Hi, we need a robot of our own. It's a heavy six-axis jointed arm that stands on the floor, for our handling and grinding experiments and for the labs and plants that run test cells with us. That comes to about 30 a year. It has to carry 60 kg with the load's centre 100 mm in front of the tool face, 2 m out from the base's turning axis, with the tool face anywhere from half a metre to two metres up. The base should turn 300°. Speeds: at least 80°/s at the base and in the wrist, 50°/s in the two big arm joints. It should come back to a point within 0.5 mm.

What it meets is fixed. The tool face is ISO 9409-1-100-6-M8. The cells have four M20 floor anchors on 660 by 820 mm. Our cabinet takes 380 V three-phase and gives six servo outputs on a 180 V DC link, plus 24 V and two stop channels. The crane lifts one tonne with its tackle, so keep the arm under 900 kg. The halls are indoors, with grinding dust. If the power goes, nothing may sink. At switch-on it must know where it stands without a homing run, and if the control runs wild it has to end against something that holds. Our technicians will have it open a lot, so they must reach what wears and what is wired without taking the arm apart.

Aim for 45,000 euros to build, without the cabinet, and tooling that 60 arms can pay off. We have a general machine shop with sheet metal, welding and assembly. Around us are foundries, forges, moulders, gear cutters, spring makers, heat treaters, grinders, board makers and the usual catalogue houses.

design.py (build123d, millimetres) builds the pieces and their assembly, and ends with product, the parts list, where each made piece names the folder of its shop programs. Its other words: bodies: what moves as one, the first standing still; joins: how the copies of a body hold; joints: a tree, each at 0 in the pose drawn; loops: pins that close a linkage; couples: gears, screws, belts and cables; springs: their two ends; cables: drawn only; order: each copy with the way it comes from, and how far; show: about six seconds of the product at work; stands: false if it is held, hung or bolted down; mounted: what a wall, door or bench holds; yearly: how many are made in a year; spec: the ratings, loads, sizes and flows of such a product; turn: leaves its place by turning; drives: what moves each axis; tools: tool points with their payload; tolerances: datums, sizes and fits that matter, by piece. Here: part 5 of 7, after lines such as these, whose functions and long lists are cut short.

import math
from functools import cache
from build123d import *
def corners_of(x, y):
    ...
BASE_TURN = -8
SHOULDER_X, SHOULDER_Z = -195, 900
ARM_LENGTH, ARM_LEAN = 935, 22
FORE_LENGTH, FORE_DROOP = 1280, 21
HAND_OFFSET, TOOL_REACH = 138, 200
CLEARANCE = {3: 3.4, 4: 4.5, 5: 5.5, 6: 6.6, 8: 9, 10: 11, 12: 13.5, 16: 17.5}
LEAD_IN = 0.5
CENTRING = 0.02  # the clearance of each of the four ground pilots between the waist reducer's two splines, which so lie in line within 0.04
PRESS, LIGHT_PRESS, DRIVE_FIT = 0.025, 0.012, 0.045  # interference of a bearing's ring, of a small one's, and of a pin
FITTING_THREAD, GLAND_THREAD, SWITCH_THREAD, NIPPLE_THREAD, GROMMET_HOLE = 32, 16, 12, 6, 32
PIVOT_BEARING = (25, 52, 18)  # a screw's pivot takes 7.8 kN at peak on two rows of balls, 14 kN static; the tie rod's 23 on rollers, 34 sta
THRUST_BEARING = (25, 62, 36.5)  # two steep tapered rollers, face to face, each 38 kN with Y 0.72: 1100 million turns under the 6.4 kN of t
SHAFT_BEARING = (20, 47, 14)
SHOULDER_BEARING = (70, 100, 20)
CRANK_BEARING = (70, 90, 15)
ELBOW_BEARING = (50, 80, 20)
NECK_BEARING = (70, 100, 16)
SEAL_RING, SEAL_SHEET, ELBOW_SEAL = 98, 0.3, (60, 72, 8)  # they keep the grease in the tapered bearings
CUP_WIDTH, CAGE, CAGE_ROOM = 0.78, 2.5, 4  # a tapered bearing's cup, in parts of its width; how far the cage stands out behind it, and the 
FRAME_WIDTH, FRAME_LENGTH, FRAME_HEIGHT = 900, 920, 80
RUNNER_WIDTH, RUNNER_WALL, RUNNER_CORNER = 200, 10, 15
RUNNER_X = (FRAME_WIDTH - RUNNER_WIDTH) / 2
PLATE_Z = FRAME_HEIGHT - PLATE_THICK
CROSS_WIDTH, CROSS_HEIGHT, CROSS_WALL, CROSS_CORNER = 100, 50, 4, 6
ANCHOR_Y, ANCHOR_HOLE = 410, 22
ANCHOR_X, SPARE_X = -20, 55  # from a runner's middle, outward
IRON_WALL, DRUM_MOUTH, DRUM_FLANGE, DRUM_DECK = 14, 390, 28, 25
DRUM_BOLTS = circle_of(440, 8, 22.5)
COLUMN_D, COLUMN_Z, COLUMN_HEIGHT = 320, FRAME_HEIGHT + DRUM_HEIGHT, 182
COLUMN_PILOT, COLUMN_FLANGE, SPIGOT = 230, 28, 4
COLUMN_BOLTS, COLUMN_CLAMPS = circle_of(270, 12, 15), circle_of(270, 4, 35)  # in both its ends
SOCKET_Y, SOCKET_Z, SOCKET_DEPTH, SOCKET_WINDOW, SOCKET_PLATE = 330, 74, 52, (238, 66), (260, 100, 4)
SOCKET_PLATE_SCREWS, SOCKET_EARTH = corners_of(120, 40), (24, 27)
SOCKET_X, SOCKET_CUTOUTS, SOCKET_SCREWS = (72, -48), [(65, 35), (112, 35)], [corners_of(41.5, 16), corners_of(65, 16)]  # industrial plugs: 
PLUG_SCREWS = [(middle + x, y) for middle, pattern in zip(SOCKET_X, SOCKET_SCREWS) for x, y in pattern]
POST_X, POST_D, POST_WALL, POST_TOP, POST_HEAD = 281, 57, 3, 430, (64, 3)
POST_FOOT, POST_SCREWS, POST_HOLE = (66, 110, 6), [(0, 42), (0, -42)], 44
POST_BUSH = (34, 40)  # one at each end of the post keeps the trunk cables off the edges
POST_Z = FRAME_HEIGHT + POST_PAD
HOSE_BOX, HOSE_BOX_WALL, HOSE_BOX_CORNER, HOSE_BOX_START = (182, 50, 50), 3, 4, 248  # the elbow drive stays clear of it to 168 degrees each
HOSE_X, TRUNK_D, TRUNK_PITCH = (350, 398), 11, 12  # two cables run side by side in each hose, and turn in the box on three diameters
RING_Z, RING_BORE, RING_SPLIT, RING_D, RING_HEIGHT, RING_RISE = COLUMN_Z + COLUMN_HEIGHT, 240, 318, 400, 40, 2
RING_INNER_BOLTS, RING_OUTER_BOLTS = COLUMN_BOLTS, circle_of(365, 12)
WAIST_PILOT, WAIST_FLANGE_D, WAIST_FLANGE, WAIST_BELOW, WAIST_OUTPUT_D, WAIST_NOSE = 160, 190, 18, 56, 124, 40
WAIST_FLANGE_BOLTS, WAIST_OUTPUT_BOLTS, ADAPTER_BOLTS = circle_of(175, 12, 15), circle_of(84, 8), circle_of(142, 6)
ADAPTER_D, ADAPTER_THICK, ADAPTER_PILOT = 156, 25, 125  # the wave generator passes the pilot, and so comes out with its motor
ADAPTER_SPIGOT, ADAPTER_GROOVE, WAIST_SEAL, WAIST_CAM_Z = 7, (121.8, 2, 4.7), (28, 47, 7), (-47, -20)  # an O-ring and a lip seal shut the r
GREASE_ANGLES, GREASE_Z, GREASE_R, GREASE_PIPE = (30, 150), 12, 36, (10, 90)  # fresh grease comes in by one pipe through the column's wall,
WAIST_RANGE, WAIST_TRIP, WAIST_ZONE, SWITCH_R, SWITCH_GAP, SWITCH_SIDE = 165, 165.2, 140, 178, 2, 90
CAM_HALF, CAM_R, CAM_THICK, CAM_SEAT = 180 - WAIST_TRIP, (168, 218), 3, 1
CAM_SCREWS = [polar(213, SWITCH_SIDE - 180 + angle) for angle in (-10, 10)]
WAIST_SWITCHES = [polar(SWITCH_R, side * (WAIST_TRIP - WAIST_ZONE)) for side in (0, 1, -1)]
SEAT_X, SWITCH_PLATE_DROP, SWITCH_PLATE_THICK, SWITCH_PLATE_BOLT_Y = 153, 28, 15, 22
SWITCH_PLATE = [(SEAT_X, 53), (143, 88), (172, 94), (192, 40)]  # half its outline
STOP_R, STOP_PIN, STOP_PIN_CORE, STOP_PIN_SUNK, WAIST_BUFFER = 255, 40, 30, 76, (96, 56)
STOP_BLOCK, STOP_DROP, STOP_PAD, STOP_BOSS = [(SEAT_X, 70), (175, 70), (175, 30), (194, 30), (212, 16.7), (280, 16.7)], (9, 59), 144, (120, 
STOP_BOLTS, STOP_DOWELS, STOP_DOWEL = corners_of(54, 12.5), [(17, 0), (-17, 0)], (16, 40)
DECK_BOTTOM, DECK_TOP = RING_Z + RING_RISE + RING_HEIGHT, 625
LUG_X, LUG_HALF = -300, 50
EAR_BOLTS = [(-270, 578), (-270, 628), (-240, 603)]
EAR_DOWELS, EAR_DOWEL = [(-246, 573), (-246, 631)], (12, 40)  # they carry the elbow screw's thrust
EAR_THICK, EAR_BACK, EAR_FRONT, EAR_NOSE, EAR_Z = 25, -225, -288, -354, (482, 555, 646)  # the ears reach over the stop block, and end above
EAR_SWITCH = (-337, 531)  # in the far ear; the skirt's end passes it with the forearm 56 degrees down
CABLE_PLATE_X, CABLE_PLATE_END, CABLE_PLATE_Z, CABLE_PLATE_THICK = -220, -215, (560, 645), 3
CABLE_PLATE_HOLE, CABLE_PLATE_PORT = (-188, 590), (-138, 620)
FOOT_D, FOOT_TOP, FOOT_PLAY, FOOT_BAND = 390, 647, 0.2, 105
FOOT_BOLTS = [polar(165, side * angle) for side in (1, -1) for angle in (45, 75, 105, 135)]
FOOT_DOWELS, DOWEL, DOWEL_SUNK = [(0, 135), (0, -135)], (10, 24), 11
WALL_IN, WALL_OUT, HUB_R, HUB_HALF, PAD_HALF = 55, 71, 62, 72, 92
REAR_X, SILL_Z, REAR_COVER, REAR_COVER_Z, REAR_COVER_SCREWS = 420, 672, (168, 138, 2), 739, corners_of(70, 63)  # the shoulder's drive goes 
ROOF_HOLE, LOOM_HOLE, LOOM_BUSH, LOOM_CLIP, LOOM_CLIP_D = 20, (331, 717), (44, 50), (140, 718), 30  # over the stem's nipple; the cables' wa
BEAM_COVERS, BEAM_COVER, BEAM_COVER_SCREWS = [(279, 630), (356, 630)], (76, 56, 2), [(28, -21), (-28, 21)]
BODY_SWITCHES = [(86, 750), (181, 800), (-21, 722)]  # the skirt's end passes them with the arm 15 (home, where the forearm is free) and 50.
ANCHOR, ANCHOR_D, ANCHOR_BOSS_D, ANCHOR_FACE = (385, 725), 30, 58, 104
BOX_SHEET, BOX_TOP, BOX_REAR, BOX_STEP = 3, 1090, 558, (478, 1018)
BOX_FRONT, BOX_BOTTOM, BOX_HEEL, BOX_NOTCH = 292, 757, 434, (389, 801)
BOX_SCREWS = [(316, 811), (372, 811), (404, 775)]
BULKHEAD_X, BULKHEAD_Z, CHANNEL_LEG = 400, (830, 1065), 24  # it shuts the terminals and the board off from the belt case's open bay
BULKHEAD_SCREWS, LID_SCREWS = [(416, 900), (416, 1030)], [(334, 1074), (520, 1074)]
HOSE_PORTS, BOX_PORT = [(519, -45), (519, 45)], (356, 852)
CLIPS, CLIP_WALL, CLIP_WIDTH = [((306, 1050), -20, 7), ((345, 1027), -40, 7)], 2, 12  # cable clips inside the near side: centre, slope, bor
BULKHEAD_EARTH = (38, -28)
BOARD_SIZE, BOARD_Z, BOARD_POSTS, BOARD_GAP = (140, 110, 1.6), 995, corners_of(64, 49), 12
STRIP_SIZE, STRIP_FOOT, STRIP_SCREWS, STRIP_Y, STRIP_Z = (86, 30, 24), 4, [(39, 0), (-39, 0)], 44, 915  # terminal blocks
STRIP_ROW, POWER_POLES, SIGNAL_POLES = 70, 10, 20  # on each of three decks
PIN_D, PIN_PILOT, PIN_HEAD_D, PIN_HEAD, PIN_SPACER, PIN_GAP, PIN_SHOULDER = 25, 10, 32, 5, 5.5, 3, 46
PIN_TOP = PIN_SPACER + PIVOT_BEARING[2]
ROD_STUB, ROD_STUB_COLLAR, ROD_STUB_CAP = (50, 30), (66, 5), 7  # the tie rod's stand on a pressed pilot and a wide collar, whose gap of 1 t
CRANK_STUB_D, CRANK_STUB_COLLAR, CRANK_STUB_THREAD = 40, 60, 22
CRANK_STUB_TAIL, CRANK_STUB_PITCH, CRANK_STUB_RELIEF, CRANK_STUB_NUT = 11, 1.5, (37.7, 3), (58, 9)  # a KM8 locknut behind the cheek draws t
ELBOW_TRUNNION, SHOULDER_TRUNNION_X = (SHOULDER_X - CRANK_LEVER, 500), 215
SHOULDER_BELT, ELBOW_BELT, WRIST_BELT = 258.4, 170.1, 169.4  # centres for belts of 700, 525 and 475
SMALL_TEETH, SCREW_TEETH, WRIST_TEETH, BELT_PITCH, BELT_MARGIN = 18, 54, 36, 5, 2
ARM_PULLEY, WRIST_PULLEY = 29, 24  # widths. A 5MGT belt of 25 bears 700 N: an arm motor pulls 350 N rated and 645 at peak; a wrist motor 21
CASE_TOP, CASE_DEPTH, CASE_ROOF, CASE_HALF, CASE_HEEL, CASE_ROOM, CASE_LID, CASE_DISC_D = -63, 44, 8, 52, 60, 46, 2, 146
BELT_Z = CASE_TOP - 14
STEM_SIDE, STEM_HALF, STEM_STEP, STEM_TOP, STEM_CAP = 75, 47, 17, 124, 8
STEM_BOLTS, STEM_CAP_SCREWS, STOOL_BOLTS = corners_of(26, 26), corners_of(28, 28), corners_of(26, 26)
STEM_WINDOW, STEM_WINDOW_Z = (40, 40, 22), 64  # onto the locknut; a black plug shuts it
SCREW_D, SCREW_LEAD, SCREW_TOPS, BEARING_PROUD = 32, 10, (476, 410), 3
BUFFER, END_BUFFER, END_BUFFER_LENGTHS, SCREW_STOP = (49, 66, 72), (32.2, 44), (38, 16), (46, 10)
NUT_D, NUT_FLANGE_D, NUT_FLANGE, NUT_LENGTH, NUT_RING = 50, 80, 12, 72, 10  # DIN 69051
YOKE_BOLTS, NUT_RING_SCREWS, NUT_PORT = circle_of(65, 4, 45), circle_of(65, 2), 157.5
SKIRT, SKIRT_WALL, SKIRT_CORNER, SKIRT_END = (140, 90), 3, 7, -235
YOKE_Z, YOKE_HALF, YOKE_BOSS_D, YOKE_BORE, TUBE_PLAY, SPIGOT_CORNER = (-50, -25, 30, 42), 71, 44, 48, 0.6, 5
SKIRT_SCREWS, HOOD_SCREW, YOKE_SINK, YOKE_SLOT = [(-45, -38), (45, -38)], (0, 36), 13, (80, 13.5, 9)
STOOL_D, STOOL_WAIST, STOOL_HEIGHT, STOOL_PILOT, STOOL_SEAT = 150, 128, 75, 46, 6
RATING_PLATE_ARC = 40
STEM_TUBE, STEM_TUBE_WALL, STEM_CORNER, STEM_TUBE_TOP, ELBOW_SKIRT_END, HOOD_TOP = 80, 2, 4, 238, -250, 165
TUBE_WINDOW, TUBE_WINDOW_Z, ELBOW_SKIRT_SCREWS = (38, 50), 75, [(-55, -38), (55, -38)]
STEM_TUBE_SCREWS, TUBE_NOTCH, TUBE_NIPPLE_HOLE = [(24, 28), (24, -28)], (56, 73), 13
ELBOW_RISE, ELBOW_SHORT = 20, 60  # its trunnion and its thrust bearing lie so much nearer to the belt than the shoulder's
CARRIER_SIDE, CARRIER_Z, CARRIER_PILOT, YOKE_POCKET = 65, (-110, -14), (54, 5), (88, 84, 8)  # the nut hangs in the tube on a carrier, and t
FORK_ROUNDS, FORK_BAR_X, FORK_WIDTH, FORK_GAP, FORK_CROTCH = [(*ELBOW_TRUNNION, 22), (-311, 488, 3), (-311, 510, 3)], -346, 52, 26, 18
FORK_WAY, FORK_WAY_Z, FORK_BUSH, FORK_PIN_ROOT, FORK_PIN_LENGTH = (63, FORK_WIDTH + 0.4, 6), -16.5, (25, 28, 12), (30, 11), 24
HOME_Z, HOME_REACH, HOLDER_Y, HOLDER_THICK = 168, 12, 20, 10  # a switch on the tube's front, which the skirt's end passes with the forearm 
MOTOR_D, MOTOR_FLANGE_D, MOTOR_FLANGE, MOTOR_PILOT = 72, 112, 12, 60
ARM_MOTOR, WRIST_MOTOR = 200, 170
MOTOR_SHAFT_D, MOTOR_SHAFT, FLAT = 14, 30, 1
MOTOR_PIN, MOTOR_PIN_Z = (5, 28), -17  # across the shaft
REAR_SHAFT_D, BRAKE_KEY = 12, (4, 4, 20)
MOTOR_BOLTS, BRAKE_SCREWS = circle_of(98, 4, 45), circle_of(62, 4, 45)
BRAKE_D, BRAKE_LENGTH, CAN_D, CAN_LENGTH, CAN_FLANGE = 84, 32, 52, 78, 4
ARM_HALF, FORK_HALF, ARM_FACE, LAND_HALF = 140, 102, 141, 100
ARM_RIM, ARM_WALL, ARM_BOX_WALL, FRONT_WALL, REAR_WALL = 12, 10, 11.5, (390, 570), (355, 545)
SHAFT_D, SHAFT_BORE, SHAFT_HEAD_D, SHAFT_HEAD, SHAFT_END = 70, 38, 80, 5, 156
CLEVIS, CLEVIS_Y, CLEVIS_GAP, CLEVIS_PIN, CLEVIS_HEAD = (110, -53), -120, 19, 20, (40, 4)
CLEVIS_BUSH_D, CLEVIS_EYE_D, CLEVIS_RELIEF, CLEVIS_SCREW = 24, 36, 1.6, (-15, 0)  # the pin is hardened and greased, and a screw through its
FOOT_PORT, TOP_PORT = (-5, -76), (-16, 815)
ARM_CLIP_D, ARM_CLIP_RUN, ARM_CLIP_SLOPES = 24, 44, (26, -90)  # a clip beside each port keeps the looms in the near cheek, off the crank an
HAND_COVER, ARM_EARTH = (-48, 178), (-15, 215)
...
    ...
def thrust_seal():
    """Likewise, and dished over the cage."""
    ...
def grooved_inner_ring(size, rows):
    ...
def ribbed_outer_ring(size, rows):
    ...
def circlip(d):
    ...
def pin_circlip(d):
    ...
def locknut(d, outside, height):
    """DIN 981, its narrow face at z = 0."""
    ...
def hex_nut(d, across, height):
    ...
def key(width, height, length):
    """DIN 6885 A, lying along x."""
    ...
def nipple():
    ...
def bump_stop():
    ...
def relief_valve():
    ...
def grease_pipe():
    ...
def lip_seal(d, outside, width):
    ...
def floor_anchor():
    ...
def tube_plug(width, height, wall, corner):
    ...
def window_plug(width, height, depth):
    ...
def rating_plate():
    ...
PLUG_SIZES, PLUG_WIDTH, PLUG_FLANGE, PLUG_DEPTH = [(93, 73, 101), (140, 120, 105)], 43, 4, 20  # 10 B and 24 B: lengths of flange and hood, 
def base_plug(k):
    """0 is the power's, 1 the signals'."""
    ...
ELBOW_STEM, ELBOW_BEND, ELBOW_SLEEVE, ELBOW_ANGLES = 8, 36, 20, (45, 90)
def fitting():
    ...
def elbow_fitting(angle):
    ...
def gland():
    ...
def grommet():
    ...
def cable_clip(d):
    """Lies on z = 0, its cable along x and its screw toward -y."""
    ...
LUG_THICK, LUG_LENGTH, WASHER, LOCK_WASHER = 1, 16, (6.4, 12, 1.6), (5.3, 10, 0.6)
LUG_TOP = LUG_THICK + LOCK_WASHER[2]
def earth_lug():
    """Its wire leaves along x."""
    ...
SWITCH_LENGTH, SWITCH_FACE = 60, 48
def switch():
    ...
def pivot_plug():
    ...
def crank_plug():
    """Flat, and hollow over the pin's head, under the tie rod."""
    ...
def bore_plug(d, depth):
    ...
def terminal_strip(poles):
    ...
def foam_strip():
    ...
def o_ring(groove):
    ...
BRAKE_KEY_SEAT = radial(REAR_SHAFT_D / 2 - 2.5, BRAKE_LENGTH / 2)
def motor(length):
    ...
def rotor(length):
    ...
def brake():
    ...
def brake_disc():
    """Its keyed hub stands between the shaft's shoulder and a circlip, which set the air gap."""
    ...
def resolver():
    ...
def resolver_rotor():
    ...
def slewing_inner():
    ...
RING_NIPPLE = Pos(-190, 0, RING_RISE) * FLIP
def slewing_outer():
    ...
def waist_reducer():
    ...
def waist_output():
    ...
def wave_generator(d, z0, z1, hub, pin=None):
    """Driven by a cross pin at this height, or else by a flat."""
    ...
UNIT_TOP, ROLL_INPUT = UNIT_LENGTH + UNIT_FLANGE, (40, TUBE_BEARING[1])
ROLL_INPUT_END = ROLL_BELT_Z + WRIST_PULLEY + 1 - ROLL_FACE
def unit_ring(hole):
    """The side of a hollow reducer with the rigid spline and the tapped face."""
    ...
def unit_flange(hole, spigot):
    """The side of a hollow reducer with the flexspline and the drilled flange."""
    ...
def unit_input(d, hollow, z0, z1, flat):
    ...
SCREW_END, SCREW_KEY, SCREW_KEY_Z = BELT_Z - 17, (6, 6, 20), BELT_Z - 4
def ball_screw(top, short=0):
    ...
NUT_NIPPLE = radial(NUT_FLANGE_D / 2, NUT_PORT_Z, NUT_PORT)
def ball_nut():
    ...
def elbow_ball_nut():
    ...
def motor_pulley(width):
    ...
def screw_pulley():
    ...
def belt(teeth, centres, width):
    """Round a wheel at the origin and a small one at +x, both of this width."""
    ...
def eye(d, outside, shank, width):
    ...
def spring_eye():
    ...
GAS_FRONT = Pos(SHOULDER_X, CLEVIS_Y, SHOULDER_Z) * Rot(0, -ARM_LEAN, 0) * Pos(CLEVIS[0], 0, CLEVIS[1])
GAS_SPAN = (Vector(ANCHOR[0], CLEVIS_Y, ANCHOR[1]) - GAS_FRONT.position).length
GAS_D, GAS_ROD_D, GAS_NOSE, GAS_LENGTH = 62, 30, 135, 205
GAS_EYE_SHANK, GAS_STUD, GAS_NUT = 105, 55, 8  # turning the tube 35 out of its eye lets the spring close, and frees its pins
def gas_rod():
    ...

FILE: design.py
def gas_eye():
    with BuildPart() as end:
        add(eye(EYE_PIN, 40, 40, 22))
        revolve(section((0, 38), (24, 38, 3), (24, GAS_EYE_SHANK, 1), (0, GAS_EYE_SHANK)), Axis.Z)
        with Locations((0, 0, GAS_EYE_SHANK)):
            bore(16, GAS_STUD + 4)
    return end.part


def gas_tube():
    front = GAS_SPAN - GAS_NOSE
    back, stud, neck = front - GAS_LENGTH, GAS_EYE_SHANK - GAS_STUD, GAS_EYE_SHANK + GAS_NUT + 4
    with BuildPart() as tube:
        revolve(section((0, stud), (16, stud, 1.5), (16, neck), (24, neck), (24, back - 20), (GAS_D, back), (GAS_D, front, 3), (GAS_ROD_D + 0.1, front), (GAS_ROD_D + 0.1, front - 25), (GAS_D - 10, front - 25), (GAS_D - 10, back + 8), (0, back + 8)), Axis.Z)
    return tube.part



def aimed(start, end):
    """At start, z toward end, y across the robot."""
    way = Vector(end) - Vector(start)
    return Pos(start) * Rot(0, math.degrees(math.atan2(way.X, way.Z)), 0)


def turned(angle):
    return Rot(0, 0, angle)


def on(frame, places):
    return [frame * place for place in places]


BASE = turned(BASE_TURN)
ANCHORS = corners_of(RUNNER_X + ANCHOR_X, ANCHOR_Y)
DRUM, COLUMN = BASE * up(FRAME_HEIGHT), BASE * up(COLUMN_Z)
SOCKETS = [DRUM * SOCKET_FACE * Pos(x, 0, SOCKET_PLATE[2]) for x in SOCKET_X]
WAIST = up(RING_Z + SPIGOT) * BASE
ADAPTER = WAIST * up(-WAIST_BELOW - ADAPTER_THICK)
ARM = Pos(SHOULDER_X, 0, SHOULDER_Z) * Rot(0, -ARM_LEAN, 0)
FORE = ARM * up(ARM_LENGTH) * Rot(0, ARM_LEAN - FORE_DROOP, 0)
GEARS = FORE * REARWARD
WRIST = FORE * Pos(-FORE_LENGTH, 0, 0)
SHAFTS, BEND = WRIST * REARWARD, WRIST * FAR
HAND = WRIST * Pos(0, HAND_OFFSET, 0)
HAND_AXIS = HAND * REARWARD
ROLL_UNIT, BEND_UNIT, TURN_UNIT = GEARS * up(ROLL_FACE), BEND * up(WRIST_FAR), HAND_AXIS * up(HAND_END)
CROSS, BEND_INPUT = turned(180 / SMALL_MITRE[1]), turned(180 / BIG_MITRE[1])  # half a tooth, to mesh
COVERS = [WRIST * NEAR * up(WRIST_MOUTH), HAND * FAR * up(WRIST_MOUTH)]
GEAR_TOP = GEARS * up(GEAR_CASE_REAR + GEAR_COVER)

DRIVES = [Pos(SHOULDER_TRUNNION_X, 0, TAIL_PIN[1]) * FORWARD * turned(180), Pos(ELBOW_TRUNNION[0], 0, ELBOW_TRUNNION[1] + ELBOW_RISE)]
TRUNNIONS, THRUSTS = [DRIVES[0], DRIVES[1] * up(-ELBOW_RISE)], [DRIVES[0], DRIVES[1] * up(-ELBOW_SHORT)]
YOKES = [DRIVES[0] * up(SHOULDER_TRUNNION_X - TAIL_PIN[0]), TRUNNIONS[1] * up(SHOULDER_Z - ELBOW_TRUNNION[1])]
BELTS = (SHOULDER_BELT, ELBOW_BELT)
STOOLS = [*(drive * Pos(-centres, 0, CASE_TOP) for drive, centres in zip(DRIVES, BELTS)), GEARS * Pos(WRIST_BELT, 0, FORE_REAR) * FLIP]
MOTORS = [ADAPTER * FLIP, STOOLS[0] * up(STOOL_HEIGHT), STOOLS[1] * up(STOOL_HEIGHT), STOOLS[2] * up(STOOL_HEIGHT), GEAR_TOP * Pos(WRIST_BELT, 0, 0), GEAR_TOP]
CAN_TURNS = [0, 0, 0, 180, 0, 180]  # which way the sockets look
MOTOR_LENGTHS = [ARM_MOTOR] * 3 + [WRIST_MOTOR] * 3
MOTOR_ENDS = [place * up(length) * turned(angle) for place, length, angle in zip(MOTORS, MOTOR_LENGTHS, CAN_TURNS)]
MOTORS = [place * turned(angle) for place, angle in zip(MOTORS, [0, -90, 0, 180, 180, 180])]
ROTORS = [ADAPTER * FLIP * turned(90), *(stool * up(STOOL_HEIGHT) for stool in STOOLS), GEAR_TOP * Pos(WRIST_BELT, 0, 0), GEAR_TOP * turned(TO_MOUTH)]
ROTOR_ENDS = [place * up(length) for place, length in zip(ROTORS, MOTOR_LENGTHS)]
QUILLS = list(zip(ROTORS[1:5], (ARM_QUILL, ARM_QUILL, ROLL_QUILL, BEND_QUILL)))
MOTOR_PULLEYS = [place * up(shoulder - width) for place, (_, shoulder, width) in QUILLS]
ROLL_PULLEY, BEND_PULLEY = GEARS * up(ROLL_BELT_Z), GEARS * up(BEND_BELT_Z) * turned(-TO_MOUTH)
BIG_MITRES = [SHAFTS * turned(TO_MOUTH), BEND * BEND_INPUT]
SMALL_MITRES = [SHAFTS * turned(TO_MOUTH), BEND * CROSS * FLIP, HAND * FAR * CROSS, HAND_AXIS]

ROD_FOOT = shifted([CRANK_ROD_PIN], SHOULDER)[0]
PIVOTS = [*flanks([SHOULDER_TRUNNION], STEM_HALF), *flanks([TAIL_PIN], YOKE_HALF), *flanks(shifted([CRANK_DRIVE_PIN], SHOULDER), YOKE_HALF)]
ROD_ENDS, BUFFER_PIN = [*flank([ROD_FOOT], -ROD_Y), *on(FORE, flank([ROD_PIN], -ROD_Y))], flank(shifted([CRANK_BUFFER], SHOULDER), ROD_Y)[0]
THRUST_SEALS = [thrust * place for thrust in THRUSTS for place in (up(STEM_TOP), up(THRUST_Z) * FLIP)]
SCREW_TIPS = [drive * up(top) for drive, top in zip(DRIVES, SCREW_TOPS)]
HOLDER_PLACE = DRIVES[1] * Pos(TUBE_FRONT.position.X, HOLDER_Y, HOME_Z) * NEAR * turned(180)
HOME_PROUD = SKIRT[1] - SKIRT_WALL - SWITCH_FACE - HOLDER_Y  # as far from the skirt's inside as the other switches from its outside
HUBS, ELBOWS, TAILS = flanks([SHOULDER], HUB_HALF), on(FORE, flanks([(0, 0)], ROD_Y)), on(ARM, flanks([TAIL], ARM_FACE))
ELBOW_CAPS = on(ARM, flanks([ELBOW], ARM_FACE))
STUD_PLACE, ANCHOR_PLACE = ARM * flank(shifted([STUD], TAIL), -ARM_FACE - TAIL_CAP)[0], flank([ANCHOR], -ANCHOR_FACE)[0]
SPRING_ENDS = [aimed(SPRING_FRONT.position, (ANCHOR[0], SPRING_Y, ANCHOR[1])), aimed((ANCHOR[0], SPRING_Y, ANCHOR[1]), SPRING_FRONT.position)]
GAS_ENDS = [aimed(GAS_FRONT.position, (ANCHOR[0], CLEVIS_Y, ANCHOR[1])), aimed((ANCHOR[0], CLEVIS_Y, ANCHOR[1]), GAS_FRONT.position)]
BULKHEAD = Pos(BULKHEAD_X, 0, BULKHEAD_Z[0]) * FORWARD
BOARD = Location(Plane.YZ.offset(BULKHEAD_X + BOARD_GAP)) * Pos(0, BOARD_Z, 0)
FITTINGS = [*spots([(x, 0) for x in HOSE_X], POST_TOP, True, BASE), *spots(HOSE_PORTS, BOX_STEP[1] + 1, True), Pos(CABLE_PLATE_X + CABLE_PLATE_THICK / 2, *CABLE_PLATE_HOLE) * REARWARD, ARM * flank([FOOT_PORT], -ARM_HALF)[0]]
ELBOW_FITTINGS = [ARM * flank([TOP_PORT], -ARM_HALF)[0] * turned(-45), GEAR_TOP * Pos(*GEAR_PORT) * turned(-105)]
GLANDS = [*spots(GEAR_GLANDS, frame=GEAR_TOP), COLUMN * COLUMN_GLAND]
GROMMETS = [*spots(BULKHEAD_PORTS, frame=BULKHEAD), *flanks([BOX_PORT], PAD_HALF + BOX_SHEET), Pos(CABLE_PLATE_X + CABLE_PLATE_THICK / 2, *CABLE_PLATE_PORT) * REARWARD]
STRIPS = [*on(BULKHEAD, BULKHEAD_STRIPS), GEARS * GUARDS[0] * GUARD_STRIP]
WRIST_CLIPS = [GEARS * GUARDS[1] * GUARD_CLIP, GEARS * FLOOR_CLIP]
STOP, SWITCH_PLATE_PLACE, GREASE_PIPES = COLUMN * STOP_SEAT, COLUMN * SWITCH_SEAT, on(ADAPTER, GREASE_PORTS)
HATCH_PLACE, CLEVIS_PLACE = GEARS * HATCH_FACE, ARM * flank([CLEVIS], -ARM_HALF)[0]
WAIST_SWITCH_PLACES, BODY_SWITCH_PLACES = spots(WAIST_SWITCHES, CAM_Z - CAM_THICK - SWITCH_GAP, True, BASE * turned(SWITCH_SIDE)), flank(BODY_SWITCHES, SWITCH_FACE)
SWITCHES = [*WAIST_SWITCH_PLACES, *BODY_SWITCH_PLACES[:2], HOLDER_PLACE * Pos(HOME_REACH, 0, -HOME_PROUD), *flank([EAR_SWITCH], SWITCH_FACE),  # these open on metal
            BODY_SWITCH_PLACES[2], flank(BODY_VANE_SWITCH, WALL_OUT)[0] * FLIP, ARM * flank([CHEEK_SWITCH], FORK_HALF)[0]]  # and these when it leaves
SWITCH_NUTS = [*spots(WAIST_SWITCHES, 0, True, SWITCH_PLATE_PLACE), *(place * up(reach) for place, reach in zip(SWITCHES[3:], (
    *[WALL_OUT - SWITCH_FACE] * 2, HOME_PROUD + HOLDER_THICK, LUG_HALF + EAR_THICK - SWITCH_FACE, WALL_OUT - SWITCH_FACE, WALL_OUT - WALL_IN, ARM_HALF - FORK_HALF)))]
NIPPLES = [up(RING_Z) * RING_NIPPLE, HUB_NIPPLE, YOKES[0] * NUT_NIPPLE, YOKES[1] * YOKE_NIPPLE, *(cap * up(ELBOW_CAP) for cap in ELBOW_CAPS), *(thrust * STEM_NIPPLE for thrust in THRUSTS),
           CLEVIS_PLACE * up(CLEVIS_HEAD[1]), GREASE_PIPES[0] * up(GREASE_PIPE[1])]
CLIP_PLACES = [Pos(x, -PAD_HALF, z) * FAR * turned(-slope) for (x, z), slope, _ in CLIPS]
EARTHS = [DRUM * SOCKET_FACE * Pos(*SOCKET_EARTH) * FLIP, BULKHEAD * Pos(*BULKHEAD_EARTH, -BOX_SHEET) * FLIP, ARM * Pos(ARM_EARTH[0], ARM_WALL - ARM_HALF, ARM_EARTH[1]) * FAR * turned(-90),
          GEARS * Pos(*GEAR_EARTH, GEAR_CASE_REAR) * FLIP]  # base, body, lower arm and forearm, each on bare metal
STOOL_SCREWS = [place for stool, floor in zip(STOOLS, (CASE_ROOF, CASE_ROOF, GEAR_FLOOR)) for place in spots(STOOL_BOLTS, -floor, True, stool)]
NECK_BEARINGS = [GEARS * up(FORE_TIP), GEARS * up(FORE_TIP + NECK_SEAT - NECK_BEARING[2])]
PINION_BEARINGS = [SHAFTS * up(PINION_SEAT), HAND_AXIS * up(HAND_SEAT), HAND_AXIS * up(PINION_SEAT)]
SHAFT_BEARINGS = [*(drive * up(CASE_TOP - BEARING_PROUD) for drive in DRIVES), *(place * up(collar - SHAFT_BEARING[2]) for place, (collar, _, _) in QUILLS)]
HUB_SCREWS = [ROLL_PULLEY * radial(ROLL_INPUT[0] / 2 - FLAT + 6, -HUB / 2), BEND_PULLEY * radial(BEND_TUBE[0] / 2 - FLAT + 6, -HUB / 2), *(place * radial(BEND_TUBE[0] / 2 - FLAT + 6, BIG_SCREW_Z) for place in BIG_MITRES)]


def each(places, shape, offset=Location()):
    return [place * offset * shape for place in places]


def patterned(frames, pattern, z=0, down=False):
    return [place for frame in frames for place in spots(pattern, z, down, frame)]


if __name__ == "__main__":
    assembly = Compound(children=[
        *each([BASE * turned(angle) for angle in (0, 180)], make_runner(), Pos(RUNNER_X, 0, FRAME_HEIGHT / 2)),  # Runner
        *each(spots([(0, y) for y in ((CROSS_WIDTH - FRAME_LENGTH) / 2, (FRAME_LENGTH - CROSS_WIDTH) / 2)], PLATE_Z - CROSS_HEIGHT / 2, frame=BASE), make_cross_tube()),  # Cross tube
        *each(spots(ANCHORS, RUNNER_WALL, frame=BASE), make_crush_tube()),  # Crush tube
        BASE * up(PLATE_Z) * make_base_plate(),  # Base plate-1
        *each(spots(ANCHORS, frame=BASE), floor_anchor()),  # Floor anchor
        DRUM * make_drum(),  # Drum-1
        *screws("Drum bolt", spots(DRUM_BOLTS, PLATE_Z, True, BASE)),  # Drum bolt
        DRUM * SOCKET_FACE * make_socket_plate(),  # Socket plate-1
        *screws("Socket plate screw", spots(SOCKET_PLATE_SCREWS, SOCKET_PLATE[2], frame=DRUM * SOCKET_FACE)),  # Socket plate screw
        SOCKETS[0] * base_plug(0),  # Base plug-1
        SOCKETS[1] * base_plug(1),  # Base signal plug-1
        *screws("Plug screw", spots(PLUG_SCREWS, SOCKET_PLATE[2] + PLUG_FLANGE, frame=DRUM * SOCKET_FACE)),  # Plug screw
        COLUMN * make_column(),  # Column-1
        *screws("Column bolt", spots(COLUMN_BOLTS, COLUMN_Z - DRUM_DECK, True, BASE)),  # Column bolt
        STOP * make_stop_block(),  # Stop block-1
        *screws("Stop bolt", on(STOP, stop_holes(STOP_BOLTS, STOP_BLOCK[1][0]))),  # Stop bolt
        *each(on(STOP, stop_holes(STOP_DOWELS, SEAT_X - STOP_DOWEL[1] / 2)), dowel(*STOP_DOWEL)),  # Stop dowel
        SWITCH_PLATE_PLACE * make_switch_plate(),  # Switch plate-1
        *screws("Switch plate bolt", on(SWITCH_PLATE_PLACE, switch_plate_holes(SWITCH_PLATE[-1][0]))),  # Switch plate bolt
        BASE * Pos(POST_X, 0, POST_Z) * make_post_foot(),  # Post foot-1
        *each([BASE * Pos(POST_X, 0, z) for z in (POST_Z, POST_TOP + HOSE_BOX_WALL - POST_FOOT[2])], sleeve_of(POST_BUSH[0], POST_BUSH[1] + 0.4, POST_FOOT[2])),  # Post bush
        BASE * Pos(POST_X, 0, POST_Z + POST_FOOT[2]) * make_post(),  # Post-1
        BASE * Pos(POST_X, 0, POST_TOP - POST_HEAD[1]) * make_post_head(),  # Post head-1
        BASE * up(POST_TOP + HOSE_BOX[2] / 2) * make_hose_box(),  # Hose box-1
        *each([BASE * Pos(x, 0, POST_TOP + HOSE_BOX[2] / 2) * way for x, way in ((HOSE_BOX_START, FORWARD), (HOSE_BOX_START + HOSE_BOX[0], REARWARD))], tube_plug(HOSE_BOX[2], HOSE_BOX[1], HOSE_BOX_WALL, HOSE_BOX_CORNER)),  # Hose box plug
        *screws("Post screw", spots(shifted(POST_SCREWS, (POST_X, 0)), POST_Z + POST_FOOT[2], frame=BASE)),  # Post screw
        *each(FITTINGS, fitting()),  # Conduit fitting
        *each(FITTINGS[:5], hex_nut(FITTING_THREAD, 38, 5), FLIP * up(3)),  # Fitting nut
        ELBOW_FITTINGS[0] * elbow_fitting(ELBOW_ANGLES[0]),  # Conduit bend-1
        ELBOW_FITTINGS[1] * elbow_fitting(ELBOW_ANGLES[1]),  # Conduit elbow-1
        *each(GLANDS, gland()),  # Gland
        *each(SWITCHES[:7], switch()),  # Proximity switch
        *each(SWITCHES[7:], switch()),  # Range switch
        *each(SWITCH_NUTS, hex_nut(SWITCH_THREAD, 18, 6)),  # Switch nut
        *each(NIPPLES, nipple()),  # Grease nipple
        WAIST * waist_reducer(),  # Waist reducer-1
        up(RING_Z + SPIGOT) * waist_output(),  # Waist flexspline-1
        WAIST * turned(-90) * wave_generator(WAIST_OUTPUT_D - 4.2, *WAIST_CAM_Z, (-WAIST_BELOW - ADAPTER_THICK - QUILL_TOP, -18), -WAIST_BELOW - ADAPTER_THICK - MOTOR_PIN_Z),  # Waist wave generator-1
        *screws("Waist reducer bolt", spots(WAIST_FLANGE_BOLTS, WAIST_FLANGE, frame=WAIST)),  # Waist reducer bolt
        ADAPTER * make_motor_adapter(),  # Motor adapter-1
        *screws("Adapter screw", spots(ADAPTER_BOLTS, 0, True, ADAPTER)),  # Adapter screw
        ADAPTER * up(ADAPTER_TOP) * FLIP * lip_seal(*WAIST_SEAL),  # Waist seal-1
        ADAPTER * up(ADAPTER_THICK + sum(ADAPTER_GROOVE[1:]) / 2) * o_ring(ADAPTER_GROOVE[0]),  # Adapter O-ring-1
        *each(on(ADAPTER, ADAPTER_PIN_HOLES), bore_plug(8, 6)),  # Adapter plug
        *each(GREASE_PIPES, grease_pipe()),  # Grease pipe
        GREASE_PIPES[1] * up(GREASE_PIPE[1]) * relief_valve(),  # Relief valve-1
        BASE * up(RING_Z) * slewing_inner(),  # Slewing inner ring-1
        up(RING_Z) * slewing_outer(),  # Slewing outer ring-1

        *screws("Ring inner bolt", spots(RING_INNER_BOLTS, RING_Z + RING_HEIGHT - 13, frame=BASE)),  # Ring inner bolt
        *each(MOTORS[:3], motor(ARM_MOTOR)),  # Arm motor
        *each(ROTORS[:3], rotor(ARM_MOTOR)),  # Arm motor rotor
        *each(MOTORS[3:], motor(WRIST_MOTOR)),  # Wrist motor
        *each(ROTORS[3:], rotor(WRIST_MOTOR)),  # Wrist motor rotor
        *screws("Motor screw", patterned(MOTORS[:4] + MOTORS[5:], MOTOR_BOLTS, MOTOR_FLANGE)),  # Motor screw
        *screws("Bend motor screw", spots(MOTOR_BOLTS, MOTOR_FLANGE, frame=MOTORS[4])),  # Bend motor screw
        MOTORS[4] * make_bend_cup(),  # Bend cup-1
        *each(ROTORS[:5], dowel(*MOTOR_PIN), radial(-MOTOR_PIN[1] / 2, MOTOR_PIN_Z)),  # Motor pin
        *each(MOTOR_ENDS, brake()),  # Brake
        *each(ROTOR_ENDS, brake_disc()),  # Brake disc
        *each(ROTOR_ENDS, key(*BRAKE_KEY), BRAKE_KEY_SEAT),  # Brake key
        *each(ROTOR_ENDS, pin_circlip(REAR_SHAFT_D), up(BRAKE_LENGTH)),  # Brake circlip
        *each(MOTOR_ENDS, resolver()),  # Resolver
        *each(ROTOR_ENDS, resolver_rotor()),  # Resolver rotor
        *screws("Brake screw", patterned(MOTOR_ENDS, BRAKE_SCREWS, BRAKE_LENGTH + CAN_FLANGE)),  # Brake screw
        Location() * make_turntable(),  # Turntable-1
        *screws("Turntable bolt", spots(RING_OUTER_BOLTS + WAIST_OUTPUT_BOLTS, DECK_TOP - 13)),  # Turntable bolt
        up(CAM_Z - CAM_THICK) * make_waist_cam(),  # Waist cam-1
        *screws("Cam screw", spots(CAM_SCREWS, CAM_Z - CAM_THICK, True)),  # Cam screw
        STOP_PIN_PLACE * make_stop_pin(),  # Stop pin-1
        STOP_PIN_PLACE * up(1) * sleeve_of(STOP_PIN + 0.1, *WAIST_BUFFER),  # Waist buffer-1
        Pos(0, -LUG_HALF, 0) * NEAR * make_near_ear(),  # Near ear-1
        Pos(0, LUG_HALF, 0) * FAR * make_far_ear(),  # Far ear-1
        Location() * make_trunnion_fork(),  # Trunnion fork-1
        *each(flanks([ELBOW_TRUNNION], FORK_GAP / 2 + LEAD_IN), sleeve_of(FORK_BUSH[0], FORK_BUSH[1] + DRIVE_FIT, FORK_BUSH[2])),  # Trunnion bush
        *each(flanks(EAR_DOWELS, LUG_HALF - EAR_DOWEL[1] / 2), dowel(*EAR_DOWEL)),  # Ear dowel
        Location() * make_cable_plate(),  # Cable plate-1
        *screws("Near ear bolt", flank(EAR_BOLTS, -LUG_HALF - EAR_THICK - CABLE_PLATE_THICK)),  # Near ear bolt
        *screws("Far ear bolt", flank(EAR_BOLTS, LUG_HALF + EAR_THICK)),  # Far ear bolt
        Location() * make_body(),  # Body-1
        *screws("Body bolt", spots(FOOT_BOLTS, FOOT_TOP)),  # Body bolt
        *each(BEAM_FACES, make_beam_cover()),  # Beam cover
        *each(BEAM_SCREWS, screw("Beam cover screw"), up(BEAM_COVER[2])),  # Beam cover screw
        *each(spots(FOOT_DOWELS, DECK_TOP - DOWEL_SUNK), dowel(*DOWEL)),  # Body dowel
        REAR_FACE * make_rear_cover(),  # Rear cover-1
        *screws("Rear cover screw", spots(REAR_COVER_SCREWS, REAR_COVER[2], frame=REAR_FACE)),  # Rear cover screw
        ROOF_FACE * bore_plug(ROOF_HOLE, 8),  # Roof plug-1
        LOOM_FACE * FLIP * sleeve_of(LOOM_BUSH[0], LOOM_BUSH[1] + 0.4, WALL_OUT - WALL_IN),  # Loom bush-1
        *each([Pos(0, y, 0) * NEAR for y in (-PAD_HALF, PAD_HALF + BOX_SHEET)], make_box_side()),  # Box side
        Location() * make_box_back(),  # Box back-1
        Pos(BOX_FRONT, 0, BOX_TOP) * make_box_lid(),  # Box lid-1
        BULKHEAD * make_bulkhead(),  # Bulkhead-1
        Pos(BULKHEAD_X, 0, BOX_TOP - BOX_SHEET) * foam_strip(),  # Bulkhead seal-1
        *screws("Box screw", flanks(BOX_SCREWS, PAD_HALF + BOX_SHEET)),  # Box screw
        *screws("Box lid screw", flanks(BULKHEAD_SCREWS, PAD_HALF + BOX_SHEET) + flanks(LID_SCREWS, PAD_HALF + BOX_SHEET)),  # Box lid screw
        *each(GROMMETS, grommet()),  # Grommet
        LOOM_CLIP_PLACE * cable_clip(LOOM_CLIP_D),  # Loom clip-1
        LOOM_CLIP_SCREW * up(CLIP_WALL) * screw("Loom clip screw"),  # Loom clip screw-1
        *each(CLIP_PLACES, cable_clip(CLIPS[0][2])),  # Cable clip
        *each(WRIST_CLIPS, cable_clip(WRIST_CLIP)),  # Wrist loom clip
        *screws("Clip screw", [*(Pos(x, CLIP_WALL - PAD_HALF, z) * FAR for x, z in CLIP_SCREWS), WRIST_CLIPS[0] * WRIST_CLIP_SCREW * up(CLIP_WALL)]),  # Clip screw
        WRIST_CLIPS[1] * WRIST_CLIP_SCREW * up(CLIP_WALL) * screw("Floor clip screw"),  # Floor clip screw-1
        *each(EARTHS, earth_lug()),  # Earth lug
        *each(EARTHS, sleeve_of(*LOCK_WASHER), up(LUG_THICK)),  # Earth washer
        *screws("Earth bolt", [EARTHS[0] * FLIP * up(SOCKET_PLATE[2]), EARTHS[1] * up(LUG_TOP)]),  # Earth bolt
        *each(EARTHS[2:], screw("Earth screw"), up(LUG_TOP)),  # Earth screw
        *each([EARTHS[0] * up(LUG_TOP), EARTHS[1] * FLIP * up(BOX_SHEET)], hex_nut(5, 8, 4.7)),  # Earth nut
        STRIPS[0] * terminal_strip(POWER_POLES),  # Power block-1
        *each(STRIPS[1:], terminal_strip(SIGNAL_POLES)),  # Terminal block
        *screws("Terminal screw", patterned(STRIPS, STRIP_SCREWS, STRIP_FOOT)),  # Terminal screw
        *each(spots(BULKHEAD_POSTS, 0, True, BULKHEAD), sleeve_of(3, 4.2, BOARD_GAP)),  # Standoff
        BOARD * make_junction_board(),  # Junction board-1
        *screws("Board screw", spots(BOARD_POSTS, BOARD_SIZE[2], frame=BOARD)),  # Board screw
        *each(PIVOTS, make_pivot_pin()),  # Pivot pin
        *each(PIVOTS + [thrust * up(THRUST_NUT_Z) for thrust in THRUSTS], make_pivot_spacer()),  # Pivot spacer
        *each(PIVOTS, grooved_inner_ring(PIVOT_BEARING, 2), up(PIN_SPACER)),  # Pivot inner ring
        *each(PIVOTS, ribbed_outer_ring(PIVOT_BEARING, 2), up(PIN_SPACER)),  # Pivot outer ring
        *each(PIVOTS + ROD_ENDS, circlip(PIVOT_BEARING[1]), up(PIN_TOP)),  # Pivot circlip
        *each(PIVOTS, screw("Pivot screw"), up(PIN_TOP + PIN_HEAD)),  # Pivot screw
        *each(ROD_ENDS, grooved_inner_ring(PIVOT_BEARING, 1), up(PIN_SPACER)),  # Rod inner ring
        *each(ROD_ENDS, ribbed_outer_ring(PIVOT_BEARING, 1), up(PIN_SPACER)),  # Rod outer ring
        ROD_ENDS[0] * make_crank_stub(),  # Crank stub-1
        ROD_ENDS[0] * up(-CRANK_THICK) * FLIP * locknut(CRANK_STUB_D, *CRANK_STUB_NUT),  # Crank stub nut-1
        ROD_ENDS[1] * make_rod_stub(),  # Rod stub-1
        *each(ROD_ENDS, make_rod_stub_cap(), up(PIN_TOP)),  # Rod stub cap
        ROD_ENDS[0] * up(PIN_TOP + ROD_STUB_CAP) * screw("Crank stub screw"),  # Crank stub screw-1
        ROD_ENDS[1] * up(PIN_TOP + ROD_STUB_CAP) * screw("Rod stub screw"),  # Rod stub screw-1
        BUFFER_PIN * make_buffer_pin(),  # Buffer pin-1
        BUFFER_PIN * up(1) * sleeve_of(PIN_BUFFER[0] + 0.1, *PIN_BUFFER[1:]),  # Pin buffer-1
        DRIVES[0] * make_stem(),  # Stem-1
        DRIVES[0] * STEM_WINDOW_FACE * window_plug(*STEM_WINDOW[:2], 8),  # Stem plug-1
        DRIVES[1] * make_elbow_stem(),  # Elbow stem-1
        *each(on(DRIVES[1], FORK_PINS), make_trunnion_pin()),  # Trunnion pin
        DRIVES[1] * make_stem_tube(),  # Stem tube-1
        *screws("Stem tube screw", spots(STEM_TUBE_SCREWS, frame=DRIVES[1] * TUBE_FRONT)),  # Stem tube screw
        DRIVES[1] * TUBE_WINDOW_FACE * window_plug(*TUBE_WINDOW, STEM_TUBE_WALL + 0.3),  # Window plug-1
        HOLDER_PLACE * make_switch_holder(),  # Switch holder-1
        *screws("Holder screw", on(HOLDER_PLACE, HOLDER_SEATS)),  # Holder screw
        *each(THRUSTS, make_stem_cap(), up(STEM_TOP)),  # Stem cap
        *screws("Stem cap screw", patterned(THRUSTS, STEM_CAP_SCREWS, STEM_TOP + STEM_CAP)),  # Stem cap screw
        BUMP_SEAT * bump_stop(),  # Shoulder buffer-1
        YOKES[1] * up(CARRIER_Z[0] - NUT_FLANGE) * FLIP * sleeve_of(*BUFFER),  # Elbow buffer-1
        *each(SCREW_TIPS, make_screw_stop()),  # Screw stop
        SCREW_TIPS[0] * FLIP * sleeve_of(*END_BUFFER, END_BUFFER_LENGTHS[0]),  # Shoulder end buffer-1
        SCREW_TIPS[1] * FLIP * sleeve_of(*END_BUFFER, END_BUFFER_LENGTHS[1]),  # Elbow end buffer-1
        *each(SCREW_TIPS, screw("Stop screw"), up(SCREW_STOP[1])),  # Stop screw
        YOKES[0] * up(YOKE_Z[0] - NUT_FLANGE - NUT_RING) * make_nut_ring(),  # Nut ring-1
        *screws("Nut ring screw", spots(NUT_RING_SCREWS, YOKE_Z[0], frame=YOKES[0])),  # Nut ring screw
        DRIVES[0] * ball_screw(SCREW_TOPS[0]),  # Ball screw-1
        YOKES[0] * ball_nut(),  # Ball nut-1
        DRIVES[1] * ball_screw(SCREW_TOPS[1], ELBOW_SHORT),  # Elbow ball screw-1
        YOKES[1] * elbow_ball_nut(),  # Elbow ball nut-1
        *each(THRUSTS, paired_inner_ring(THRUST_BEARING), up(THRUST_Z)),  # Thrust inner ring
        *each(THRUSTS, paired_outer_ring(THRUST_BEARING), up(THRUST_Z)),  # Thrust outer ring
        *each(THRUST_SEALS, thrust_seal()),  # Thrust seal
        *each(THRUSTS, locknut(25, 38, 7), up(THRUST_NUT_Z) * FLIP),  # Thrust nut
        *each(SHAFT_BEARINGS, inner_ring(SHAFT_BEARING)),  # Shaft inner ring
        *each(SHAFT_BEARINGS, outer_ring(SHAFT_BEARING)),  # Shaft outer ring
        YOKES[0] * make_yoke(),  # Yoke-1
        *screws("Ball nut screw", spots(YOKE_BOLTS, YOKE_Z[3] - YOKE_SINK, frame=YOKES[0])),  # Ball nut screw
        YOKES[0] * make_skirt(),  # Skirt-1
        YOKES[1] * make_nut_carrier(),  # Nut carrier-1
        YOKES[1] * make_elbow_yoke(),  # Elbow yoke-1
        *screws("Carrier screw", spots(YOKE_BOLTS, YOKE_Z[3] - YOKE_SINK, frame=YOKES[1])),  # Carrier screw
        YOKES[1] * make_elbow_skirt(),  # Elbow skirt-1
        YOKES[1] * make_hood(),  # Hood-1
        YOKES[1] * up(HOOD_TOP) * tube_plug(SKIRT[1], SKIRT[1], SKIRT_WALL, SKIRT_CORNER),  # Hood plug-1
        *screws("Skirt screw", on(YOKES[0], flanks(SKIRT_SCREWS, SKIRT[1] / 2)) + on(YOKES[1], flanks(ELBOW_SKIRT_SCREWS, SKIRT[1] / 2) + flanks([HOOD_SCREW], SKIRT[1] / 2))),  # Skirt screw
        DRIVES[0] * up(CASE_TOP) * make_shoulder_belt_case(),  # Shoulder belt case-1
        DRIVES[1] * up(CASE_TOP) * make_elbow_belt_case(),  # Elbow belt case-1
        DRIVES[0] * up(CASE_TOP - CASE_DEPTH - CASE_LID) * make_shoulder_belt_lid(),  # Shoulder belt lid-1
        DRIVES[1] * up(CASE_TOP - CASE_DEPTH - CASE_LID) * make_elbow_belt_lid(),  # Elbow belt lid-1
        *screws("Belt lid screw", [place for drive, centres in zip(DRIVES, BELTS) for place in spots(lid_screws(centres), CASE_TOP - CASE_DEPTH - CASE_LID, True, drive)]),  # Belt lid screw
        *screws("Stem bolt", [place for drive, bolts in zip(DRIVES, (STEM_BOLTS, ELBOW_STEM_BOLTS)) for place in spots(bolts, CASE_TOP - CASE_ROOF, True, drive)]),  # Stem bolt
        *each(STOOLS, make_stool()),  # Stool
        *each([stool * turned(angle - RATING_PLATE_ARC / 2) for stool, angle in zip(STOOLS, (90, -90))], rating_plate()),  # Rating plate
        *each(STOOL_SCREWS, sleeve_of(*WASHER)),  # Stool washer
        *each(STOOL_SCREWS[:8], screw("Stool screw"), up(WASHER[2])),  # Stool screw
        *each(STOOL_SCREWS[8:], screw("Roll stool screw"), up(WASHER[2])),  # Roll stool screw
        *each(ROTORS[1:3], make_quill()),  # Quill
        ROTORS[3] * make_roll_quill(),  # Roll quill-1
        ROTORS[4] * make_bend_quill(),  # Bend quill-1
        *each(MOTOR_PULLEYS[:2], motor_pulley(ARM_PULLEY)),  # Motor pulley
        *each([place * quill_key_seat(*sizes[1:]) for place, sizes in QUILLS], key(*QUILL_KEY)),  # Quill key
        *screws("Pulley set screw", [place * radial(MOTOR_SHAFT_D / 2 - FLAT + 5, shoulder - width / 2) for place, (_, shoulder, width) in QUILLS]),  # Pulley set screw
        *each(DRIVES, screw_pulley(), up(BELT_Z) * FLIP),  # Screw pulley
        *each(DRIVES, key(*SCREW_KEY), radial(SHAFT_BEARING[0] / 2 - 3.5, SCREW_KEY_Z)),  # Screw key
        *each(DRIVES, sleeve_of(CLEARANCE[6], 28, 3), up(SCREW_END - 3)),  # Pulley washer
        *each(DRIVES, screw("Pulley screw"), up(SCREW_END - 3) * FLIP),  # Pulley screw
        DRIVES[0] * up(BELT_Z - ARM_PULLEY) * turned(180) * belt(SCREW_TEETH, SHOULDER_BELT, ARM_PULLEY),  # Shoulder belt-1
        DRIVES[1] * up(BELT_Z - ARM_PULLEY) * turned(180) * belt(SCREW_TEETH, ELBOW_BELT, ARM_PULLEY),  # Elbow belt-1
        ARM * make_lower_arm(),  # Lower arm-1
        ARM * NEAR * make_shoulder_shaft(),  # Shoulder shaft-1
        ARM * FAR * up(ARM_FACE) * locknut(SHAFT_D, 92, 12),  # Shoulder nut-1
        *each(HUBS, tapered_inner_ring(SHOULDER_BEARING), up(-HUB_SEAT)),  # Shoulder inner ring
        *each(HUBS, tapered_outer_ring(SHOULDER_BEARING), up(-HUB_SEAT)),  # Shoulder outer ring
        *each(HUBS, shoulder_seal(), up(-SEAL_SHEET)),  # Shoulder seal
        *each([hub * up(z) for hub in HUBS for z in (0, CRANK_SPACER + CRANK_BEARING[2])], make_shoulder_spacer()),  # Shoulder spacer
        HUBS[0] * up(-HUB_HALF - SLEEVE_HALF) * make_shoulder_sleeve(),  # Shoulder sleeve-1
        *each(HUBS, inner_ring(CRANK_BEARING), up(CRANK_SPACER)),  # Crank inner ring
        *each(HUBS, outer_ring(CRANK_BEARING), up(CRANK_SPACER)),  # Crank outer ring
        *each(HUBS, circlip(CRANK_BEARING[1]), up(CRANK_SPACER + CRANK_BEARING[2])),  # Crank circlip
        HUBS[0] * up(CRANK_Y - HUB_HALF) * make_near_crank(),  # Near crank-1
        HUBS[1] * up(CRANK_Y - HUB_HALF) * make_far_crank(),  # Far crank-1
        Pos(SHOULDER_X, 0, SHOULDER_Z) * NEAR * Pos(*CRANK_BRIDGE) * make_crank_bridge(),  # Crank bridge-1
        PIVOTS[4] * crank_plug(),  # Crank plug-1
        ROD_ENDS[0] * up(PIN_GAP + ROD_WIDTH / 2) * turned(90 + ARM_LEAN) * make_rod_tube(),  # Rod tube-1
        *each(ROD_ENDS, make_rod_eye()),  # Rod eye
        ROD_ENDS[0] * pivot_plug(),  # Rod foot plug-1
        ROD_ENDS[1] * pivot_plug(),  # Rod head plug-1
        ARM * Pos(0, -ARM_HALF, 0) * NEAR * make_hand_hole_cover(),  # Hand hole cover-1

        *screws("Hand hole screw", on(ARM, flank(HAND_COVER_SCREWS, -ARM_HALF - 2))),  # Hand hole screw
        *each(on(ARM, ARM_CLIPS), cable_clip(ARM_CLIP_D)),  # Arm loom clip
        *each(on(ARM, ARM_CLIP_HOLES), screw("Arm clip screw"), FLIP * up(ARM_WALL + CLIP_WALL)),  # Arm clip screw
        TAILS[0] * make_spring_cap(),  # Spring cap-1
        TAILS[1] * make_tail_cap(),  # Tail cap-1
        *screws("Tail cap screw", patterned(TAILS, TAIL_CAP_SCREWS, TAIL_CAP)),  # Tail cap screw
        *each(ELBOWS, make_elbow_stub()),  # Elbow stub
        *each(ELBOWS, make_elbow_spacer()),  # Elbow spacer
        *each(ELBOWS, lip_seal(*ELBOW_SEAL), up(STUB_GAP - CAGE_ROOM) * FLIP),  # Elbow seal
        *each(ELBOWS, tapered_inner_ring(ELBOW_BEARING), up(STUB_GAP)),  # Elbow inner ring
        *each(ELBOWS, tapered_outer_ring(ELBOW_BEARING), up(STUB_GAP)),  # Elbow outer ring
        *each(ELBOWS, screw("Stub screw"), up(STUB_TOP + STUB_HEAD - 13)),  # Stub screw
        *each(ELBOW_CAPS, make_elbow_cap()),  # Elbow cap
        *screws("Elbow cap screw", patterned(ELBOW_CAPS, ELBOW_CAP_SCREWS, ELBOW_CAP)),  # Elbow cap screw
        STUD_PLACE * make_spring_stud(),  # Spring stud-1
        STUD_PLACE * up(STUD_COLLAR + EYE_WIDTH + 0.4) * sleeve_of(13, 24, 2.5),  # Stud washer-1
        STUD_PLACE * up(STUD_COLLAR + EYE_WIDTH + 2.9) * screw("Stud screw"),  # Stud screw-1
        ANCHOR_PLACE * make_anchor_pin(),  # Anchor pin-1
        ANCHOR_PLACE * up(ANCHOR_COLLAR + EYE_WIDTH + 0.4) * make_anchor_sleeve(),  # Anchor sleeve-1
        ANCHOR_PLACE * up(ANCHOR_END) * make_anchor_cap(),  # Anchor cap-1
        ANCHOR_PLACE * up(ANCHOR_END + 12) * screw("Anchor screw"),  # Anchor screw-1
        *each(SPRING_ENDS, spring_eye()),  # Spring eye
        *each(SPRING_ENDS, make_spring_seat(), up(EYE_SHANK)),  # Spring seat
        SPRING_ENDS[0] * up(EYE_SHANK + SEAT_THICK) * make_guide_rod(),  # Guide rod-1
        SPRING_ENDS[0] * Pos(0, 1 - GUIDE_D / 2, EYE_SHANK + SEAT_THICK + GUIDE_HOLES[0]) * FAR * dowel(*GUIDE_PIN),  # Guide pin-1
        SPRING_ENDS[1] * up(EYE_SHANK + SEAT_THICK) * make_guide_tube(),  # Guide tube-1
        SPRING_ENDS[0] * up(EYE_SHANK + SEAT_THICK) * make_balance_spring(),  # Balance spring-1
        GAS_ENDS[0] * gas_rod(),  # Gas spring rod-1
        GAS_ENDS[1] * gas_tube(),  # Gas spring tube-1
        GAS_ENDS[1] * gas_eye(),  # Gas spring eye-1
        GAS_ENDS[1] * up(GAS_EYE_SHANK) * hex_nut(16, 24, GAS_NUT),  # Gas spring nut-1
        CLEVIS_PLACE * make_clevis_pin(),  # Clevis pin-1
        CLEVIS_PLACE * Pos(*CLEVIS_SCREW, CLEVIS_HEAD[1]) * screw("Clevis screw"),  # Clevis screw-1
        GAS_FRONT * NEAR * up(-EYE_WIDTH / 2) * sleeve_of(CLEVIS_PIN + CENTRING, CLEVIS_BUSH_D + PRESS, EYE_WIDTH),  # Clevis bush-1
        FORE * make_forearm(),  # Forearm-1
        GEARS * make_neck(),  # Neck-1
        *each(NECK_BEARINGS, inner_ring(NECK_BEARING)),  # Neck inner ring
        *each(NECK_BEARINGS, outer_ring(NECK_BEARING)),  # Neck outer ring
        NECK_BEARINGS[0] * up(NECK_BEARING[2]) * make_neck_inner_spacer(),  # Neck inner spacer-1
        NECK_BEARINGS[0] * up(NECK_BEARING[2]) * make_neck_outer_spacer(),  # Neck outer spacer-1
        GEARS * up(FORE_TIP + NECK_SEAT) * locknut(NECK_BEARING[0], 92, 12),  # Neck nut-1
        NECK_BEARINGS[0] * FLIP * make_neck_cap(),  # Neck cap-1
        NECK_BEARINGS[0] * FLIP * up(4) * lip_seal(NECK_SEAL_D, 100, 8),  # Neck seal-1
        *screws("Neck screw", spots(NECK_CAP_SCREWS, FORE_TIP - NECK_CAP, True, GEARS) + spots(NECK_BOLTS, NECK_END + NECK_FLANGE, frame=GEARS)),  # Neck screw
        GEARS * make_gear_case(),  # Gear case-1
        *screws("Gear case bolt", spots(GEAR_CASE_BOLTS, GEAR_FLOOR_Z, frame=GEARS)),  # Gear case bolt
        *each(spots(GEAR_CASE_DOWELS, FORE_REAR + DOWEL_SUNK, True, GEARS), dowel(*DOWEL)),  # Gear case dowel
        *screws("Blanking screw", spots([SPARE_THREAD], FORE_REAR, True, GEARS)),  # Blanking screw
        GEARS * up(GEAR_CASE_REAR) * make_gear_cover(),  # Gear cover-1
        *screws("Gear cover screw", spots(GEAR_COVER_SCREWS, frame=GEAR_TOP)),  # Gear cover screw
        *each(spots(GEAR_DOWELS, GEAR_CASE_REAR - GEAR_DOWEL_SUNK, frame=GEARS), dowel(*GEAR_DOWEL)),  # Gear cover dowel
        *each(on(GEARS, GUARDS), make_belt_guard()),  # Belt guard
        *each(on(GEARS, GUARD_HOLES), screw("Guard screw"), up(GUARD_SHEET)),  # Guard screw
        HATCH_PLACE * make_hatch(),  # Hatch-1
        GEARS * SERVICE_FACE * make_service_hatch(),  # Service hatch-1
        GEARS * TOP_HATCH_FACE * make_top_hatch(),  # Top hatch-1
        *screws("Hatch screw", [place for face, size, pattern in HATCHES for place in spots(pattern, size[2], frame=GEARS * face)]),  # Hatch screw
        ROLL_UNIT * unit_flange(ROLL_INPUT[0] + 0.2, 60),  # Roll flexspline-1
        ROLL_UNIT * unit_ring(ROLL_INPUT[0] + 0.2),  # Roll output-1
        ROLL_UNIT * unit_input(ROLL_INPUT[0], ROLL_INPUT[1] - LIGHT_PRESS, 2, ROLL_INPUT_END, (ROLL_BELT_Z - HUB - ROLL_FACE, ROLL_INPUT_END)),  # Roll wave generator-1
        BEND_UNIT * unit_flange(BEND_TUBE[0] + 0.2, HAND_PILOT),  # Bend flexspline-1
        BEND_UNIT * unit_ring(BEND_TUBE[0] + 0.2),  # Bend reducer-1
        BEND_UNIT * BEND_INPUT * unit_input(BEND_TUBE[0], BUSH_D, BIG_HUB[0] - WRIST_FAR, UNIT_TOP, [z - WRIST_FAR for z in BIG_HUB]),  # Bend wave generator-1
        *screws("Reducer flange screw", spots(UNIT_FLANGE_SCREWS, UNIT_TOP, frame=ROLL_UNIT) + spots(UNIT_FLANGE_SCREWS, UNIT_LENGTH, True, BEND_UNIT)),  # Reducer flange screw
        *screws("Roll flange screw", spots(UNIT_BOLTS, -ROLL_FLANGE, True, ROLL_UNIT)),  # Roll flange screw
